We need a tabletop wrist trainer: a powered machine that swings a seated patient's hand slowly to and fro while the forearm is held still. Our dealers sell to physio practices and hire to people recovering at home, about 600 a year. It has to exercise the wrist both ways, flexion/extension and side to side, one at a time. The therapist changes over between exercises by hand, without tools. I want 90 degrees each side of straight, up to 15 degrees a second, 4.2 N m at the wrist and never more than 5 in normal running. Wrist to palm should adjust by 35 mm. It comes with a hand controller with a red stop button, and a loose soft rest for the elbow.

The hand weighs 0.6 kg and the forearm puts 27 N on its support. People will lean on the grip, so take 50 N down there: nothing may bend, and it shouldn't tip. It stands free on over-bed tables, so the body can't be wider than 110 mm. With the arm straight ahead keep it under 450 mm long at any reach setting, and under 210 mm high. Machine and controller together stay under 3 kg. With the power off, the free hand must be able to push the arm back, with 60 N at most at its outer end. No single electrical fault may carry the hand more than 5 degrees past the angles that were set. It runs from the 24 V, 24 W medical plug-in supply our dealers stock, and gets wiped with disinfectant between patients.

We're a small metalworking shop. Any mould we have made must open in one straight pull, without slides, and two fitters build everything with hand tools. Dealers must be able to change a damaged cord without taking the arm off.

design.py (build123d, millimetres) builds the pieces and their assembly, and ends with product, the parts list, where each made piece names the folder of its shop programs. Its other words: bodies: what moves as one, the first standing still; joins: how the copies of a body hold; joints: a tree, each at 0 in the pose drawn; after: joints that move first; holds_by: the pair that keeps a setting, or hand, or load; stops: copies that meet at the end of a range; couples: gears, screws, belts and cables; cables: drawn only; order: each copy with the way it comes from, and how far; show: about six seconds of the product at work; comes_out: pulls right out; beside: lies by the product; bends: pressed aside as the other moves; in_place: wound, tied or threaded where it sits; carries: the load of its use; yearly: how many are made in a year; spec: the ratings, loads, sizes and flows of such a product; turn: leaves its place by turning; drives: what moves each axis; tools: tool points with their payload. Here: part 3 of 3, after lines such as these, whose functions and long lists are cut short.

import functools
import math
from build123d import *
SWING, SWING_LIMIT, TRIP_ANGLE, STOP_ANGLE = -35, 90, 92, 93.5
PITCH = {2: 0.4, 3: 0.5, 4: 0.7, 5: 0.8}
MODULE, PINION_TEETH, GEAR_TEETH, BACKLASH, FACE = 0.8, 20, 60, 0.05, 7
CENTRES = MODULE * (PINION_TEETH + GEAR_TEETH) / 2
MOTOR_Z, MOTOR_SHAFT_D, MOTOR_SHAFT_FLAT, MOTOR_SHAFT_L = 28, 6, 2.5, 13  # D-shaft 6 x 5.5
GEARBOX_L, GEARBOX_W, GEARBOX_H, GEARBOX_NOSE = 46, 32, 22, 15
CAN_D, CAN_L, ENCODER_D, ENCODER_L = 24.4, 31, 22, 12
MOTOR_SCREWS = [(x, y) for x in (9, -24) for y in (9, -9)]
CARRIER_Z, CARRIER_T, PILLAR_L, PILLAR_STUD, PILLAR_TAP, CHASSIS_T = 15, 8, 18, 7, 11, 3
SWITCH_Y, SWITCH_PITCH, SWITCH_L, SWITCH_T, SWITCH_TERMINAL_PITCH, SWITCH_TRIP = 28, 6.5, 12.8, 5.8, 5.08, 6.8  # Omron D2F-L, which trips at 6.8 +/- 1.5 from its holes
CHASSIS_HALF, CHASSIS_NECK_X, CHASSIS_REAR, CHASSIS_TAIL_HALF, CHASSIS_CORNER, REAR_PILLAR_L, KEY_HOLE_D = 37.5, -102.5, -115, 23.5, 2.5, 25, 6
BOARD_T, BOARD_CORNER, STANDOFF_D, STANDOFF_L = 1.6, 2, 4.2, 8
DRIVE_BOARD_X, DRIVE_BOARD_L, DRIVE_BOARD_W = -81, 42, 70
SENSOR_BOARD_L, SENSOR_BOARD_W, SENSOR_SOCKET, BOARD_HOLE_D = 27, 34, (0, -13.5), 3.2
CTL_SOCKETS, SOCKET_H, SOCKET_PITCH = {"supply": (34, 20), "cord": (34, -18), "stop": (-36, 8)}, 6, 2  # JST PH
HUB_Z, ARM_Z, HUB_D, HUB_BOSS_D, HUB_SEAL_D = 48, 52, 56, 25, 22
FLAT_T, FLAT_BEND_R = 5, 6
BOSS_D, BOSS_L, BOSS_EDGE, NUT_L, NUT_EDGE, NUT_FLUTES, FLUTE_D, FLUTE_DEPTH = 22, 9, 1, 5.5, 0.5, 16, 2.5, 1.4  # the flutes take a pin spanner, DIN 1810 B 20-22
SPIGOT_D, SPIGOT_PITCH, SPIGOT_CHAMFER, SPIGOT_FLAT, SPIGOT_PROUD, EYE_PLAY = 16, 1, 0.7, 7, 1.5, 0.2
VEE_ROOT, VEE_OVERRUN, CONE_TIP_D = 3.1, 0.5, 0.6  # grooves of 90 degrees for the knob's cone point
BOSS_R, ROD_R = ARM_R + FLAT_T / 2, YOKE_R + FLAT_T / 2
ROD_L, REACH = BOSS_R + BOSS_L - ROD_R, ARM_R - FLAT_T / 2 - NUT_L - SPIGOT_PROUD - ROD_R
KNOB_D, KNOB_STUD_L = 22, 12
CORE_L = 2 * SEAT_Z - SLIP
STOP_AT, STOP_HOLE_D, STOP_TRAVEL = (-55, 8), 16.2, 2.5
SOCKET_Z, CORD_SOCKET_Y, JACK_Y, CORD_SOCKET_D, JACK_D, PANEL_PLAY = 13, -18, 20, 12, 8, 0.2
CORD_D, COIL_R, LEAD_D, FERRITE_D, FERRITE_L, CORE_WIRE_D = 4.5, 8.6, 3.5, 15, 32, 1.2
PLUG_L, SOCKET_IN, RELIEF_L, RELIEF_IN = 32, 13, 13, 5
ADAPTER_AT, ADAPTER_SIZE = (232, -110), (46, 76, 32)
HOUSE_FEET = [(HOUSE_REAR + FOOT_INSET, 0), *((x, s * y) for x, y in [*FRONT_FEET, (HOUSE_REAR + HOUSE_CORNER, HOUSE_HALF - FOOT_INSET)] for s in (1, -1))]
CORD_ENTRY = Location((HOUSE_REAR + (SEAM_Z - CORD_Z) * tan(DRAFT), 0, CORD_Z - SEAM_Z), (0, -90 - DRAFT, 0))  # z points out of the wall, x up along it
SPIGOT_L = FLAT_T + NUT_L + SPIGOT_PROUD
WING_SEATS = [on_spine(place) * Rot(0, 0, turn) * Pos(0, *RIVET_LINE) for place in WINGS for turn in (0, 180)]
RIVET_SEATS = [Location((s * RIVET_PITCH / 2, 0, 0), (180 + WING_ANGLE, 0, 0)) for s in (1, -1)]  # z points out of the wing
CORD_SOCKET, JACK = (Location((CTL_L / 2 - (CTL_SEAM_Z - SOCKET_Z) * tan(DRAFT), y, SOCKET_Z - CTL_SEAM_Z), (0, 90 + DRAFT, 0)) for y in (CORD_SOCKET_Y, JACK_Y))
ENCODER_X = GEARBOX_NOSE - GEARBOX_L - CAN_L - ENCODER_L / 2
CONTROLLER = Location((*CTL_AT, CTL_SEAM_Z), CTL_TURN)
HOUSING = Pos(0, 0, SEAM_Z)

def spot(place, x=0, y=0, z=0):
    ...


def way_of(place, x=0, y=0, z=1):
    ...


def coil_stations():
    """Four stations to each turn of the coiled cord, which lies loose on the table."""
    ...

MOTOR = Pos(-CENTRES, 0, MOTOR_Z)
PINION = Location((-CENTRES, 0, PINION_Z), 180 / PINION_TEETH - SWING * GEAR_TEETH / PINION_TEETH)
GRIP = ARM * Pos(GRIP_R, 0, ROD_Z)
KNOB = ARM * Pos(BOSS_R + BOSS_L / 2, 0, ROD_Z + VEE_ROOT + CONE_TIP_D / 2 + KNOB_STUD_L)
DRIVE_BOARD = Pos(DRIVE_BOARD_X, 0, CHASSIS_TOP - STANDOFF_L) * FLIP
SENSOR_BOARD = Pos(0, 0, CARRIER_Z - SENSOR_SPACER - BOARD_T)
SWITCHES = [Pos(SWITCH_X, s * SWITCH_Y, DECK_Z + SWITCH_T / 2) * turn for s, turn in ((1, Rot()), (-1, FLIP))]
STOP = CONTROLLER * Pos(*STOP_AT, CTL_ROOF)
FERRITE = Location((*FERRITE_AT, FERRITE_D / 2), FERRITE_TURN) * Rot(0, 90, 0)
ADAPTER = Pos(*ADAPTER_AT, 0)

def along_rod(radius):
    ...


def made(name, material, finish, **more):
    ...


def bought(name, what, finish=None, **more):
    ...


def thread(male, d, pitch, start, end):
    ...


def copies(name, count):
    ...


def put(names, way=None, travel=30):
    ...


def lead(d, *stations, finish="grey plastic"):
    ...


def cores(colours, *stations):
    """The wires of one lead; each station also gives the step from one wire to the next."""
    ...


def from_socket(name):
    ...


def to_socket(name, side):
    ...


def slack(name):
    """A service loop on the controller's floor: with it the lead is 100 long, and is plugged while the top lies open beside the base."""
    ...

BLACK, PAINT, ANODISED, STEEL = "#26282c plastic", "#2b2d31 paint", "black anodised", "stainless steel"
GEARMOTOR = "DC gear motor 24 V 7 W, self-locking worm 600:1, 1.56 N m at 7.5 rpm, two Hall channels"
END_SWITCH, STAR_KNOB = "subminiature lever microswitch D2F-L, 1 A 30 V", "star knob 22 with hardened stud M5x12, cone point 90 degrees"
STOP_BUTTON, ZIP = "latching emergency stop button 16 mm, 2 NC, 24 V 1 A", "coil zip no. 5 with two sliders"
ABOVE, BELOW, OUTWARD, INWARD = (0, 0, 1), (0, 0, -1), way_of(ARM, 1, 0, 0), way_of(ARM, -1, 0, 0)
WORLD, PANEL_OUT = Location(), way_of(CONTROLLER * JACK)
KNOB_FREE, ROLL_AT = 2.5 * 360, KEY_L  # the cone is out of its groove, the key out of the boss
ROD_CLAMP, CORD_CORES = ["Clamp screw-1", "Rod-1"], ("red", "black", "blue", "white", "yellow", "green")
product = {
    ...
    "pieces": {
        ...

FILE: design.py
        **made("Chassis", "mild steel S235", "zinc steel"),
        **made("Upper carrier", "aluminium 6061-T6", ANODISED),
        **made("Motor bracket", "mild steel S235", "zinc steel"),
        **made("Pinion", "alloy steel 42CrMo4", "blackened steel"),
        **made("Pinion bush", "phosphor bronze", "bronze"),
        **made("Output gear", "alloy steel 42CrMo4", "blackened steel"),
        **made("Output shaft", "stainless steel 303", STEEL),
        **made("Gear spacer", "stainless steel 303", STEEL),
        **made("Seal sleeve", "stainless steel 303", STEEL),
        **made("Flange gasket", "foam", "black rubber"),
        **made("Post gasket", "foam", "black rubber"),
        **made("Sensor board", "FR4", "green plastic"),
        **made("Drive board", "FR4", "green plastic"),
        **made("Hub", "free-cutting steel 11SMnPb30", PAINT),
        **made("Swing arm", "structural steel S355", PAINT),
        **made("Hub cover", "aluminium 6061-T6", ANODISED),
        **made("Hub cap", "stainless steel 303", "chrome"),
        **made("Rod boss", "free-cutting steel 11SMnPb30", PAINT, threads=[thread(True, SPIGOT_D, SPIGOT_PITCH, (0, 0, -SPIGOT_L), (0, 0, 1 - FLAT_T))]),
        **made("Ring nut", "free-cutting steel 11SMnPb30", "blackened steel", threads=[thread(False, SPIGOT_D, SPIGOT_PITCH, (0, 0, 0), (0, 0, NUT_L))]),
        **made("Rod", "stainless steel 420", STEEL),
        **made("Rod cap", "stainless steel 303", STEEL),
        **made("Yoke", "structural steel S355", PAINT),
        **made("Grip core", "aluminium 6061-T6", ANODISED),
        **made("Grip sleeve", "silicone", "black rubber"),
        **made("Post", "mild steel S235", PAINT),
        **made("Cradle plate", "structural steel S355", PAINT),
        **made("Cradle liner", "foam", "black rubber"),
        **made("Strap tab", "fabric", "black fabric"),
        **made("Strap loop", "stainless steel 304", STEEL),
        **made("Strap", "fabric", "black fabric"),
        **made("Controller base", "PC-ABS", BLACK),
        **made("Controller top", "PC-ABS", BLACK),
        **made("Controller board", "FR4", "green plastic"),
        **made("Window", "acrylic", "clear"),
        **made("Keypad", "silicone", "#8c90a0 plastic"),
        **made("Case base", "fabric", "black fabric"),
        **made("Case lid", "fabric", "black fabric"),
        **made("Case filling", "foam", "grey rubber"),
        **bought("Gearmotor", GEARMOTOR, "zinc steel", material="steel", grams=166, threads=[thread(False, 3, PITCH[3], (x, y, 0), (x, y, -5.5)) for x, y in MOTOR_SCREWS]),
        **bought("Gearmotor shaft", GEARMOTOR, "steel", material="steel", grams=6),
        **bought("Bearing inner ring", "BEARING 6901"),
        **bought("Bearing outer ring", "BEARING 6901"),
        **bought("Wave washer", "bearing preload wave washer 20 x 23.5, free height 1.8", "steel", material="spring steel", flexible=True),
        **bought("Shaft clip", "DIN6799 9"),
        **bought("Tolerance ring", "torque-limiting tolerance ring 20 x 22 x 8, slips at 6.5 +/- 1 N m", "steel", material="spring steel", grams=1),
        **bought("Key", "parallel key DIN 6885 A 3x3x28", STEEL, material="stainless steel 316"),
        **bought("Stop pin", "hardened dowel pin ISO 8734 4x24", "steel", material="bearing steel 100Cr6"),
        **bought("Stop screw", "ISO4762 M5x8"),
        **bought("Dowel", "ISO2338 5x28"),
        **bought("Post dowel", "ISO2338 4x8"),
        **bought("Magnet", "MAGNET 6x2.5"),  # magnetised across its diameter
        **bought("Shaft seal", "V-ring VA-14, NBR", "black rubber", material="rubber NBR"),
        **bought("End switch", END_SWITCH, "black plastic", material="PBT-GF30", grams=0.6),
        **bought("End switch lever", END_SWITCH, STEEL, material="stainless spring steel 301", flexible=True),  # hinged and sprung inside the switch
        **bought("Rear pillar", "hexagon spacer M4 x 25, tapped through", "brass", material="brass C360", threads=[thread(False, 4, PITCH[4], (0, 0, 0), (0, 0, REAR_PILLAR_L))]),
        **bought("Pillar", "hexagon spacer M4 x 18, male and female", "zinc steel", material="free-cutting steel 11SMnPb30",
                 threads=[thread(True, 4, PITCH[4], (0, 0, 0), (0, 0, -PILLAR_STUD)), thread(False, 4, PITCH[4], (0, 0, PILLAR_L), (0, 0, PILLAR_L - PILLAR_TAP))]),
        **bought("Bracket spacer", "round spacer 4.3 x 7 x 6", "brass", material="brass C360"),
        **bought("Sensor spacer", "round spacer 3.2 x 6 x 5", "white plastic", material="PA6"),
        **bought("Standoff", "STANDOFF M3x8"),
        **bought("Insert", "INSERT M3x5.7"),
        **bought("Foot", "FOOT 10x1.5"),
        **bought("Controller foot", "FOOT 10x1.5"),
        **bought("Shell screw", "ISO7045 M3x25"),
        **bought("Frame screw", "ISO7380 M4x10"),
        **bought("Flange screw", "ISO10642 M3x6"),
        **bought("Chassis screw", "ISO10642 M4x12"),
        **bought("Motor screw", "ISO7380 M3x6"),
        **bought("Bracket washer", "ISO7089 M4"),
        **bought("Bracket screw", "ISO7380 M4x16"),
        **bought("Set screw", "ISO4026 M3x4"),
        **bought("Switch screw", "ISO7045 M2x12"),
        **bought("Switch nut", "ISO4032 M2"),
        **bought("Sensor screw", "ISO7045 M3x12"),
        **bought("Board screw", "ISO7045 M3x6"),
        **bought("Arm screw", "ISO10642 M4x8"),
        **bought("Hub screw", "ISO10642 M5x12"),
        **bought("Rod cap screw", "ISO10642 M4x10", STEEL),
        **bought("Yoke screw", "ISO7380 M5x10", STEEL),
        **bought("Post screw", "ISO7380 M5x8"),
        **bought("Controller screw", "TAPPING 2.9x9.5"),
        **bought("Controller board screw", "TAPPING 2.2x6.5"),
        **bought("Rivet", "large-head tubular rivet 4 x 9", STEEL, material="stainless steel 304", set=True),  # 6.2 of grip and 2.8 to roll over
        **bought("Clamp knob", STAR_KNOB, "black plastic", material="PA6-GF30"),
        **bought("Clamp screw", STAR_KNOB, STEEL, material="stainless steel 420", threads=[thread(True, 5, PITCH[5], (0, 0, 0), (0, 0, (5 - CONE_TIP_D) / 2 - KNOB_STUD_L))]),
        **bought("Strain relief", "slide-in strain relief, moulded on the 4.5 mm cord", "black rubber", material="rubber"),
        **bought("Cord socket", "GX12 panel socket, 6 poles, 24 V 3 A", "chrome", material="zinc", grams=6,
                 threads=[thread(True, CORD_SOCKET_D, 1, (0, 0, a), (0, 0, b)) for a, b in ((0, -9), (6, 1.5))]),
        **bought("Cord socket nut", "panel nut M12x1", "chrome", material="brass C360", threads=[thread(False, CORD_SOCKET_D, 1, (0, 0, 0), (0, 0, 2.5))]),
        **bought("Cord plug", "GX12 keyed cable plug, 6 poles, 24 V 3 A", "blackened steel", material="zinc", grams=12,
                 threads=[thread(False, CORD_SOCKET_D, 1, (0, 0, 2), (0, 0, 6))]),
        **bought("Supply jack", "JACK 5.5x2.1"),
        **bought("Jack nut", "ISO4035 M8x1"),
        **bought("Supply plug", "barrel plug 5.5 x 2.1, moulded on the adapter's lead", "black plastic", material="PVC", grams=5),
        **bought("Ferrite", "ferrite sleeve, moulded on the adapter's lead", "black plastic", material="PVC", grams=14),
        **bought("Adapter", "medical plug-top power supply 24 V 1 A, IEC 60601-1, class II", "black plastic", material="PC", grams=140),
        **bought("Display", "graphic LCD module 128 x 64, SPI, 5 V 0.1 W, pin-mounted", "#a9b0a4 plastic", material="glass", grams=32),
        **bought("Stop switch", STOP_BUTTON, "yellow plastic", material="PA6", grams=10, threads=[thread(True, 16, 1, (0, 0, 0), (0, 0, -10))]),
        **bought("Stop button", STOP_BUTTON, "red plastic", material="PA6", grams=4),
        **bought("Stop switch nut", "panel nut M16x1", "black plastic", material="PA6", threads=[thread(False, 16, 1, (0, 0, 0), (0, 0, 3))]),
        **bought("Zip", ZIP, "black fabric", material="fabric", grams=9),
        **bought("Zip pull", ZIP, "blackened steel", material="zinc", grams=1.5),
    },
    "bodies": {
        "base": ["Chassis-1"],
        "arm": ["Output shaft-1", "Output gear-1", "Tolerance ring-1", "Stop pin-1", "Gear spacer-1", *copies("Bearing inner ring", 2), "Shaft clip-1", "Magnet-1", "Seal sleeve-1", "Shaft seal-1",
                "Hub-1", "Swing arm-1", *copies("Arm screw", 3), "Hub cover-1", "Hub screw-1", "Hub cap-1", "Rod boss-1", "Ring nut-1"],
        "pinion": ["Gearmotor shaft-1", "Pinion-1", "Set screw-1"],
        "knob": ["Clamp knob-1", "Clamp screw-1"],
        "yoke": ["Rod-1", "Key-1", "Rod cap-1", "Rod cap screw-1", "Yoke-1", *copies("Yoke screw", 3), "Grip core-1", "Grip sleeve-1"],
        "stop button": ["Stop button-1"],
    },
    "joins": [
        *[[name, "Upper shell-1", "press"] for name in copies("Insert", 4)],  # knurled and melted in
        *[[name, "Lower shell-1", "glue"] for name in copies("Foot", len(HOUSE_FEET))],
        *[[name, "Controller base-1", "glue"] for name in copies("Controller foot", 4)],
        *[[name, "Lower carrier-1", "press"] for name in copies("Dowel", 2)],
        *[[name, "Chassis-1", "press"] for name in copies("Standoff", 4)],  # self-clinching, with a head that sinks in flush
        *[[name, "Output shaft-1", "press"] for name in copies("Bearing inner ring", 2)],
        *[[name, "Post-1", "press"] for name in copies("Post dowel", 4)],
        ["Pinion bush-1", "Chassis-1", "press"],
        *[["Tolerance ring-1", name, "press"] for name in ("Output shaft-1", "Output gear-1")],
        ["Stop pin-1", "Output shaft-1", "press"],
        ["Magnet-1", "Output shaft-1", "glue"],
        ["Shaft clip-1", "Output shaft-1", "snap"],
        ["Shaft seal-1", "Seal sleeve-1", "press"],  # stretched on
        ["Hub cap-1", "Hub cover-1", "glue"],  # by adhesive film, which a blade lifts for service
        ["Key-1", "Rod-1", "glue"],  # by retaining compound
        ["Grip sleeve-1", "Grip core-1", "overmould"],
        ["Cradle liner-1", "Cradle plate-1", "glue"],  # by hook tape, and peels off for cleaning and for the post's screws
        # A tab is folded round its loop and riveted; a strap is sewn round the far loop and closed by hook and loop through the near one
        *[[webbing, f"Strap loop-{k + 1}", "tie"] for k in range(4) for webbing in (f"Strap tab-{k + 1}", f"Strap-{k // 2 + 1}")],
        ["Supply plug-1", "Supply jack-1", "press"],  # held by the jack's contact spring
        ["Display-1", "Controller board-1", "solder"],
        ["Window-1", "Controller top-1", "glue"],
        ["Zip-1", "Case base-1", "sew"],
        ["Zip-1", "Case lid-1", "sew"],
    ],
    "joints": [
        # The therapist widens the end angles by the keys with the hand in place (deviation: to about 20 radial and 35 ulnar), and two channels each hold the arm to them.
        # No wire runs along the arm, so the yoke's roll isn't sensed. It is rolled at rest, and every stop or standstill of over 3 s sets both channels back
        # to 15 degrees each way and half load: the angles of flexion never outlast a roll. The rod's key keeps the rolled grip clear of the cuff at any angle.
        {"name": "swing", "type": "hinge", "on": "base", "moves": "arm", "at": [0, 0, ARM_Z], "axis": ABOVE, "range": [-SWING_LIMIT - SWING, SWING_LIMIT - SWING]},
        {"name": "motor", "type": "hinge", "on": "base", "moves": "pinion", "at": [-CENTRES, 0, MOTOR_Z], "axis": ABOVE},
        {"name": "clamp", "type": "screw", "on": "arm", "moves": "knob", "at": spot(KNOB), "axis": ABOVE, "pitch": PITCH[5], "range": [0, 7 * 360], "comes_out": True},
        {"name": "rod", "type": "turn-slide", "on": "arm", "moves": "yoke", "at": spot(along_rod(BOSS_R)), "axis": OUTWARD,
         "range": {"slide": [0, REACH], "turn": [-180, 180]}, "after": {"clamp": KNOB_FREE, "rod.slide": ROLL_AT}, "holds_by": ROD_CLAMP},
        {"name": "stop", "type": "slide", "on": "base", "moves": "stop button", "at": spot(STOP), "axis": BELOW, "range": [0, STOP_TRAVEL], "holds_by": ["Stop button-1", "Stop switch-1"]},
    ],
    "stops": [
        {"joint": "rod.slide", "at": 0, "between": ["Rod cap-1", "Rod boss-1"]},
        {"joint": "rod.slide", "at": REACH, "between": ["Yoke-1", "Rod boss-1"]},
        {"joint": "clamp", "at": 0, "between": ROD_CLAMP},
    ],
    "couples": [{"follows": "motor", "drive": "swing", "ratio": -GEAR_TEETH / PINION_TEETH, "between": ["Pinion-1", "Output gear-1"]}],
    "bends": [[name, "Stop pin-1"] for name in copies("End switch lever", 2)],

    # 1.56 N m x 3 x 0.9 gives 4.2 N m at 0.3 A; the bridge's limit of 0.35 A holds the peak to 5.
    # The tolerance ring slips at 6.5 N m, which is 2.2 at the gearbox (2.9 allowed): in a spasm, after a fault, or when 42 N on the boss push the dead arm back.
    "drives": [{"joint": "swing", "by": ["Gearmotor-1", "Gearmotor shaft-1"], "rated": 4.2, "peak": 5, "speed": 15}],
    "tools": [{"on": "Grip sleeve-1", "at": spot(GRIP), "payload_kg": 0.6}],
    "carries": [{"on": ["Cradle liner-1"], "newtons": 27}, {"on": ["Case lid-1"], "newtons": 30}],
    "beside": ["Case base-1", "Controller base-1", "Adapter-1", "Ferrite-1"],
    # Rails: 24 V 1 A from the adapter, by its lead, the jack and fuse F1 of the controller board, then by cores 1 and 2 of the coiled cord to the drive board (fuse 0.5 A).
    #   5 V 0.05 A on each of these two boards, from its own 78M05.
    # Gearmotor (24 V, 0.3 A rated, 0.85 A stalled, limited to 0.35 A): DRV8870 on the drive board, through relay K1 and both end switches, by the six-core lead on J2.
    #   Plus on its red core swings the arm toward -y.
    # Motor encoder (5 V): two inputs each of the drive board's controller U1 and supervisor U5, by the same lead. Angle sensor AS5600 (5 V): an analogue input of each, by the lead on J3.
    # End switches (normally closed, each bridged by a suppressor diode; set in their slots against a gauge, to open 1.5 degrees before the hard stops): the leads on J4 and J5. There is no brake and no fan.
    # Stop button (two normally closed contacts): J3 of the controller board. The first, by cores 5 and 6 of the cord, drops relay K1, which opens both leads of the motor.
    #   The second goes to the controller's ATtiny1616, which reports it by RS-485; the drive board checks it against K1's coil voltage, so a short in the cord is found.
    # K1's coil lies in series with the stop loop, Q1 and Q2. Each gate hangs on a one-shot (U6, U7) that only pulses keep up, so a hung chip or a stuck pin drops K1 within 0.05 s.
    # U1 (ATtiny1616) drives the bridge and pulses Q1. It lets go at a stop, when the bus falls silent, or when motor encoder and angle sensor disagree (the ring slips).
    #   It also lowers the bridge's current limit for each patient; the divider R2, R3 sets the most.
    # U5 (ATtiny1614) only watches, and pulses Q2. It takes the patient's end angles and load from the hand controller, straight off the bus, and lets go 2 degrees past an end angle,
    #   over the set load, or when the two sensors disagree. At each start U1 and U5 let go in turn, and the motor must stay dead.
    # Keys and display (5 V): the controller's ATtiny1616, which talks to the drive board by RS-485 on cores 3 and 4.
    "cables": [
        lead(LEAD_D, (CONTROLLER * JACK, (0, 0, PLUG_L), (0, 0, 1)), (WORLD, (136, 180, 4), (-0.2, -1, -0.1)), (FERRITE, (0, 0, -FERRITE_L / 2), (0, 0, 1)),
             (FERRITE, (0, 0, FERRITE_L / 2), (0, 0, 1)), (WORLD, (128, 5, 2), (-0.15, -1, 0)), (WORLD, (127, -70, 2), (0.1, -1, 0)), (WORLD, (142, -135, 2), (0.4, -1, 0)),
             (WORLD, (195, -192, 4), (1, -0.1, 0.1)), (ADAPTER, (0, -ADAPTER_SIZE[1] / 2, 12), (0, 1, 0)), finish="black rubber"),
        lead(CORD_D, (HOUSING * CORD_ENTRY, (0, 0, -RELIEF_IN), (0, 0, 1)), (HOUSING * CORD_ENTRY, (0, 0, RELIEF_L), (0, 0, 1)), *coil_stations(),
             (CONTROLLER * CORD_SOCKET, (0, 0, PLUG_L), (0, 0, -1)), finish="black rubber"),
        *cores(CORD_CORES, (HOUSING * CORD_ENTRY, (0, 0, -RELIEF_IN), BELOW, (0, 0.6, 0)), (WORLD, (-111, 0, 22), ABOVE, (0, 1.5, 0)),
               (DRIVE_BOARD, (-DRIVE_BOARD_L / 2, 0, BOARD_T + 2.4), (1, 0, 0), (0, -SOCKET_PITCH, 0))),
        *cores(("white", "blue", "yellow", "green", "black", "red"), from_socket("motor"), (WORLD, (-90, 28, 17.5), (-1, -0.5, -0.4), (1, 0, -1.2)),
               (MOTOR, (ENCODER_X, ENCODER_D / 2 + 4, -GEARBOX_H / 2), (0, -1, 0), (0, 0, -SOCKET_PITCH))),
        *cores(("red", "yellow", "black"), from_socket("sensor"), *((WORLD, (x, -21, 11.5), (1, 0, 0), (0, -CORE_WIRE_D, 0)) for x in (-66, -6)),
               (SENSOR_BOARD, (SENSOR_SOCKET[0], SENSOR_SOCKET[1] - 3, BOARD_T + 1.5), (0, 1, 0), (1, 0, 0))),
        *[wire for name, s, place in (("far switch", 1, SWITCHES[0]), ("near switch", -1, SWITCHES[1])) for wire in cores(
            ("brown", "grey"), from_socket(name), *((WORLD, (x, s * 35.5, z), (1, 0, 0), (0, 0, 1.4)) for x, z in ((-62, 25), (-25, 25.5))),
            (WORLD, (-20.5, s * 34, 25.9), (0.6, -s, 0), (0, 0, 1.4)), (place, (-5.4, 0, 0), (1, -0.6, 0), (0, 2 * SWITCH_TERMINAL_PITCH, 0)))],
        *cores(CORD_CORES[:2], (CONTROLLER * JACK, (0, 0, -SOCKET_IN), BELOW, (0, -3, 0)), *slack("supply")),
        *cores(CORD_CORES, (CONTROLLER * CORD_SOCKET, (0, 0, -SOCKET_IN), BELOW, (0, -CORE_WIRE_D, 0)), *slack("cord")),
        *cores(CORD_CORES[2:], (STOP, (1.5, 0, -24), (1, 0, 0), (0, -3, 0)), *to_socket("stop", -1)),
    ],
    # The set screw, the pillars and all screws of motor, hub, rod and yoke go in with thread locker, the flange screws with thread sealant.
    # Both gears, the pinion's journal and its bush are greased for life with PAO lithium grease, NLGI 2 (DIN 51825 KPHC2K-40); the boss's bore takes a film of it.
    # The rod's tenon is bedded in retaining compound, and the ring nut is drawn to 12 N m. The slip torque is tried on each spindle.
    # The finished coiled cord is plugged into the drive board before the tray goes on; its strain relief then slides into the tray's notch.
    "order": [
        {"group": "spindle", "steps": [
            put("Output shaft-1"), put("Magnet-1", BELOW), put("Stop pin-1", OUTWARD), put("Tolerance ring-1", ABOVE), put("Output gear-1", ABOVE), put("Gear spacer-1", ABOVE),
            put(["Bearing inner ring-1", "Bearing outer ring-1"], BELOW), put("Shaft clip-1", INWARD), put(["Bearing inner ring-2", "Bearing outer ring-2"], ABOVE)]},
        {"group": "motor", "steps": [
            put(["Gearmotor-1", "Gearmotor shaft-1"]), put("Pinion-1", ABOVE), put("Set screw-1", way_of(PINION, 1, 0, 0), 15), put("Motor bracket-1", ABOVE),
            put(copies("Motor screw", 4), ABOVE)]},
        {"group": "post", "steps": [put("Post-1"), put(copies("Post dowel", 2), BELOW), put(copies("Post dowel", 4)[2:], ABOVE)]},
        {"group": "deck", "steps": [
            put("Chassis-1"), put(copies("Standoff", 4), ABOVE), put("Pinion bush-1", BELOW), put("Upper carrier-1", ABOVE), put(copies("Flange screw", 4), ABOVE), put("@post", ABOVE),
            put(copies("Post screw", 2), BELOW), put("Drive board-1", BELOW), put(copies("Board screw", 4), BELOW), put(copies("Rear pillar", 2), BELOW),
            put(copies("Chassis screw", 6)[4:], ABOVE)]},
        {"group": "tray", "steps": [put("Lower shell-1"), put(copies("Foot", len(HOUSE_FEET)), BELOW)]},
        {"group": "lid", "steps": [put("Upper shell-1"), put(copies("Insert", 4), BELOW)]},
        {"group": "arm", "steps": [
            put("Swing arm-1"), put("Hub-1", BELOW), put(copies("Arm screw", 3), BELOW), put("Rod boss-1", OUTWARD), put("Ring nut-1", INWARD)]},
        {"group": "grip", "steps": [put("Grip core-1"), put("Grip sleeve-1", ABOVE, CORE_L)]},  # the sleeve is moulded on in this step
        {"group": "handle", "steps": [
            put("Yoke-1"), put("Rod-1", OUTWARD), put("Yoke screw-3", INWARD), put("@grip", INWARD, 40), put("Yoke screw-1", ABOVE), put("Yoke screw-2", BELOW)]},
        *[{"group": f"anchor {k + 1}", "steps": [put(f"Strap loop-{k + 1}"), {"put": [f"Strap tab-{k + 1}"], "in_place": "threaded"}]} for k in range(4)],
        {"group": "cradle", "steps": [
            put("Cradle plate-1"),
            *[put(names, way_of(seat * RIVET_SEATS[0])) for k, seat in enumerate(WING_SEATS) for names in (f"@anchor {k + 1}", copies("Rivet", 8)[2 * k:2 * k + 2])]]},
        {"group": "board", "steps": [put("Controller board-1"), put("Display-1", ABOVE)]},
        {"group": "panel", "steps": [
            put("Controller top-1"), put("Window-1", ABOVE), put(["Stop switch-1", "Stop button-1"], ABOVE, 40), put("Stop switch nut-1", BELOW), put("Keypad-1", BELOW),
            put("@board", BELOW), put(copies("Controller board screw", 4), BELOW)]},
        {"group": "controller", "steps": [
            put("Controller base-1"), put(copies("Controller foot", 4), BELOW), put(["Cord socket-1", "Supply jack-1"], PANEL_OUT),
            put(["Cord socket nut-1", "Jack nut-1"], -PANEL_OUT, 14), put("@panel", ABOVE, 40), put(copies("Controller screw", 4), BELOW)]},
        {"group": "case", "steps": [put("Case base-1"), put("Case filling-1", ABOVE, 50), put(["Zip-1", *copies("Zip pull", 2)], ABOVE, 50), put("Case lid-1", ABOVE, 50)]},
        put("Lower carrier-1"),
        put(copies("Dowel", 2), ABOVE),
        put(copies("Pillar", 4), ABOVE),
        put(copies("Stop screw", 2), ABOVE),
        put(copies("Switch nut", 4), BELOW),
        put([*copies("End switch", 2), *copies("End switch lever", 2)], ABOVE),
        put(copies("Switch screw", 4), ABOVE),
        put(copies("Sensor spacer", 2), BELOW),
        put("Sensor board-1", BELOW),
        put(copies("Sensor screw", 2), BELOW),
        put(copies("Bracket spacer", 2), ABOVE),
        put("@motor", ABOVE, 45),
        put(copies("Bracket washer", 2), ABOVE),
        put(copies("Bracket screw", 2), ABOVE),
        put("@spindle", ABOVE, 40),
        put("Wave washer-1", ABOVE),
        put("@deck", ABOVE, 50),
        put(copies("Chassis screw", 4), ABOVE),
        put("@tray", BELOW, 40),
        put(copies("Frame screw", 4), BELOW),
        put("Strain relief-1", way_of(CORD_ENTRY, 1, 0, 0), 25),
        put(["Flange gasket-1", "Post gasket-1"], ABOVE, 40),
        put("@lid", ABOVE, 60),
        put(copies("Shell screw", 4), BELOW),
        put("Seal sleeve-1", ABOVE),
        put("Shaft seal-1", ABOVE),
        put("@arm", ABOVE),
        put("Hub cover-1", ABOVE),
        put("Hub screw-1", ABOVE),
        put("Hub cap-1", ABOVE),
        put("@cradle", ABOVE),
        put(copies("Post screw", 4)[2:], ABOVE),
        put("Cradle liner-1", ABOVE, 50),
        {"put": copies("Strap", 2), "in_place": "threaded"},
        put("@handle", INWARD, 25),
        put("Key-1", OUTWARD),
        put("Rod cap-1", OUTWARD),
        put("Rod cap screw-1", OUTWARD),
        put(["Clamp knob-1", "Clamp screw-1"], ABOVE),
        put("@controller", ABOVE),
        put(["Cord plug-1", "Supply plug-1"], PANEL_OUT),
        put(["Ferrite-1", "Adapter-1"], ABOVE),
        put("@case", ABOVE),
    ],
    "show": [
        {"move": {"swing": -45}, "seconds": 1},
        {"move": {"swing": 115}, "seconds": 2.2},
        {"move": {"swing": 35}, "seconds": 1},
        {"move": {"clamp": KNOB_FREE}, "seconds": 0.4},
        {"move": {"rod.slide": ROLL_AT}, "seconds": 0.4},
        {"move": {"rod.turn": 90}, "seconds": 0.5},
        {"move": {"clamp": 0}, "seconds": 0.4},
        {"move": {"swing": 15}, "seconds": 0.5},
        {"move": {"swing": 65}, "seconds": 0.8},
    ],
    "spec": {
        "grams": 2350,
        "volts": 24, "watts": 24,
        # The grip's 50 N is a strength. The machine stands free: it tips at 67 N or more with the rod right in, and carries the hand's weight in every pose.
        "loads": [{"on": "Grip sleeve-1", "newtons": 50, "way": BELOW}, {"joint": "swing", "newton_metres": 5}],
    },
}
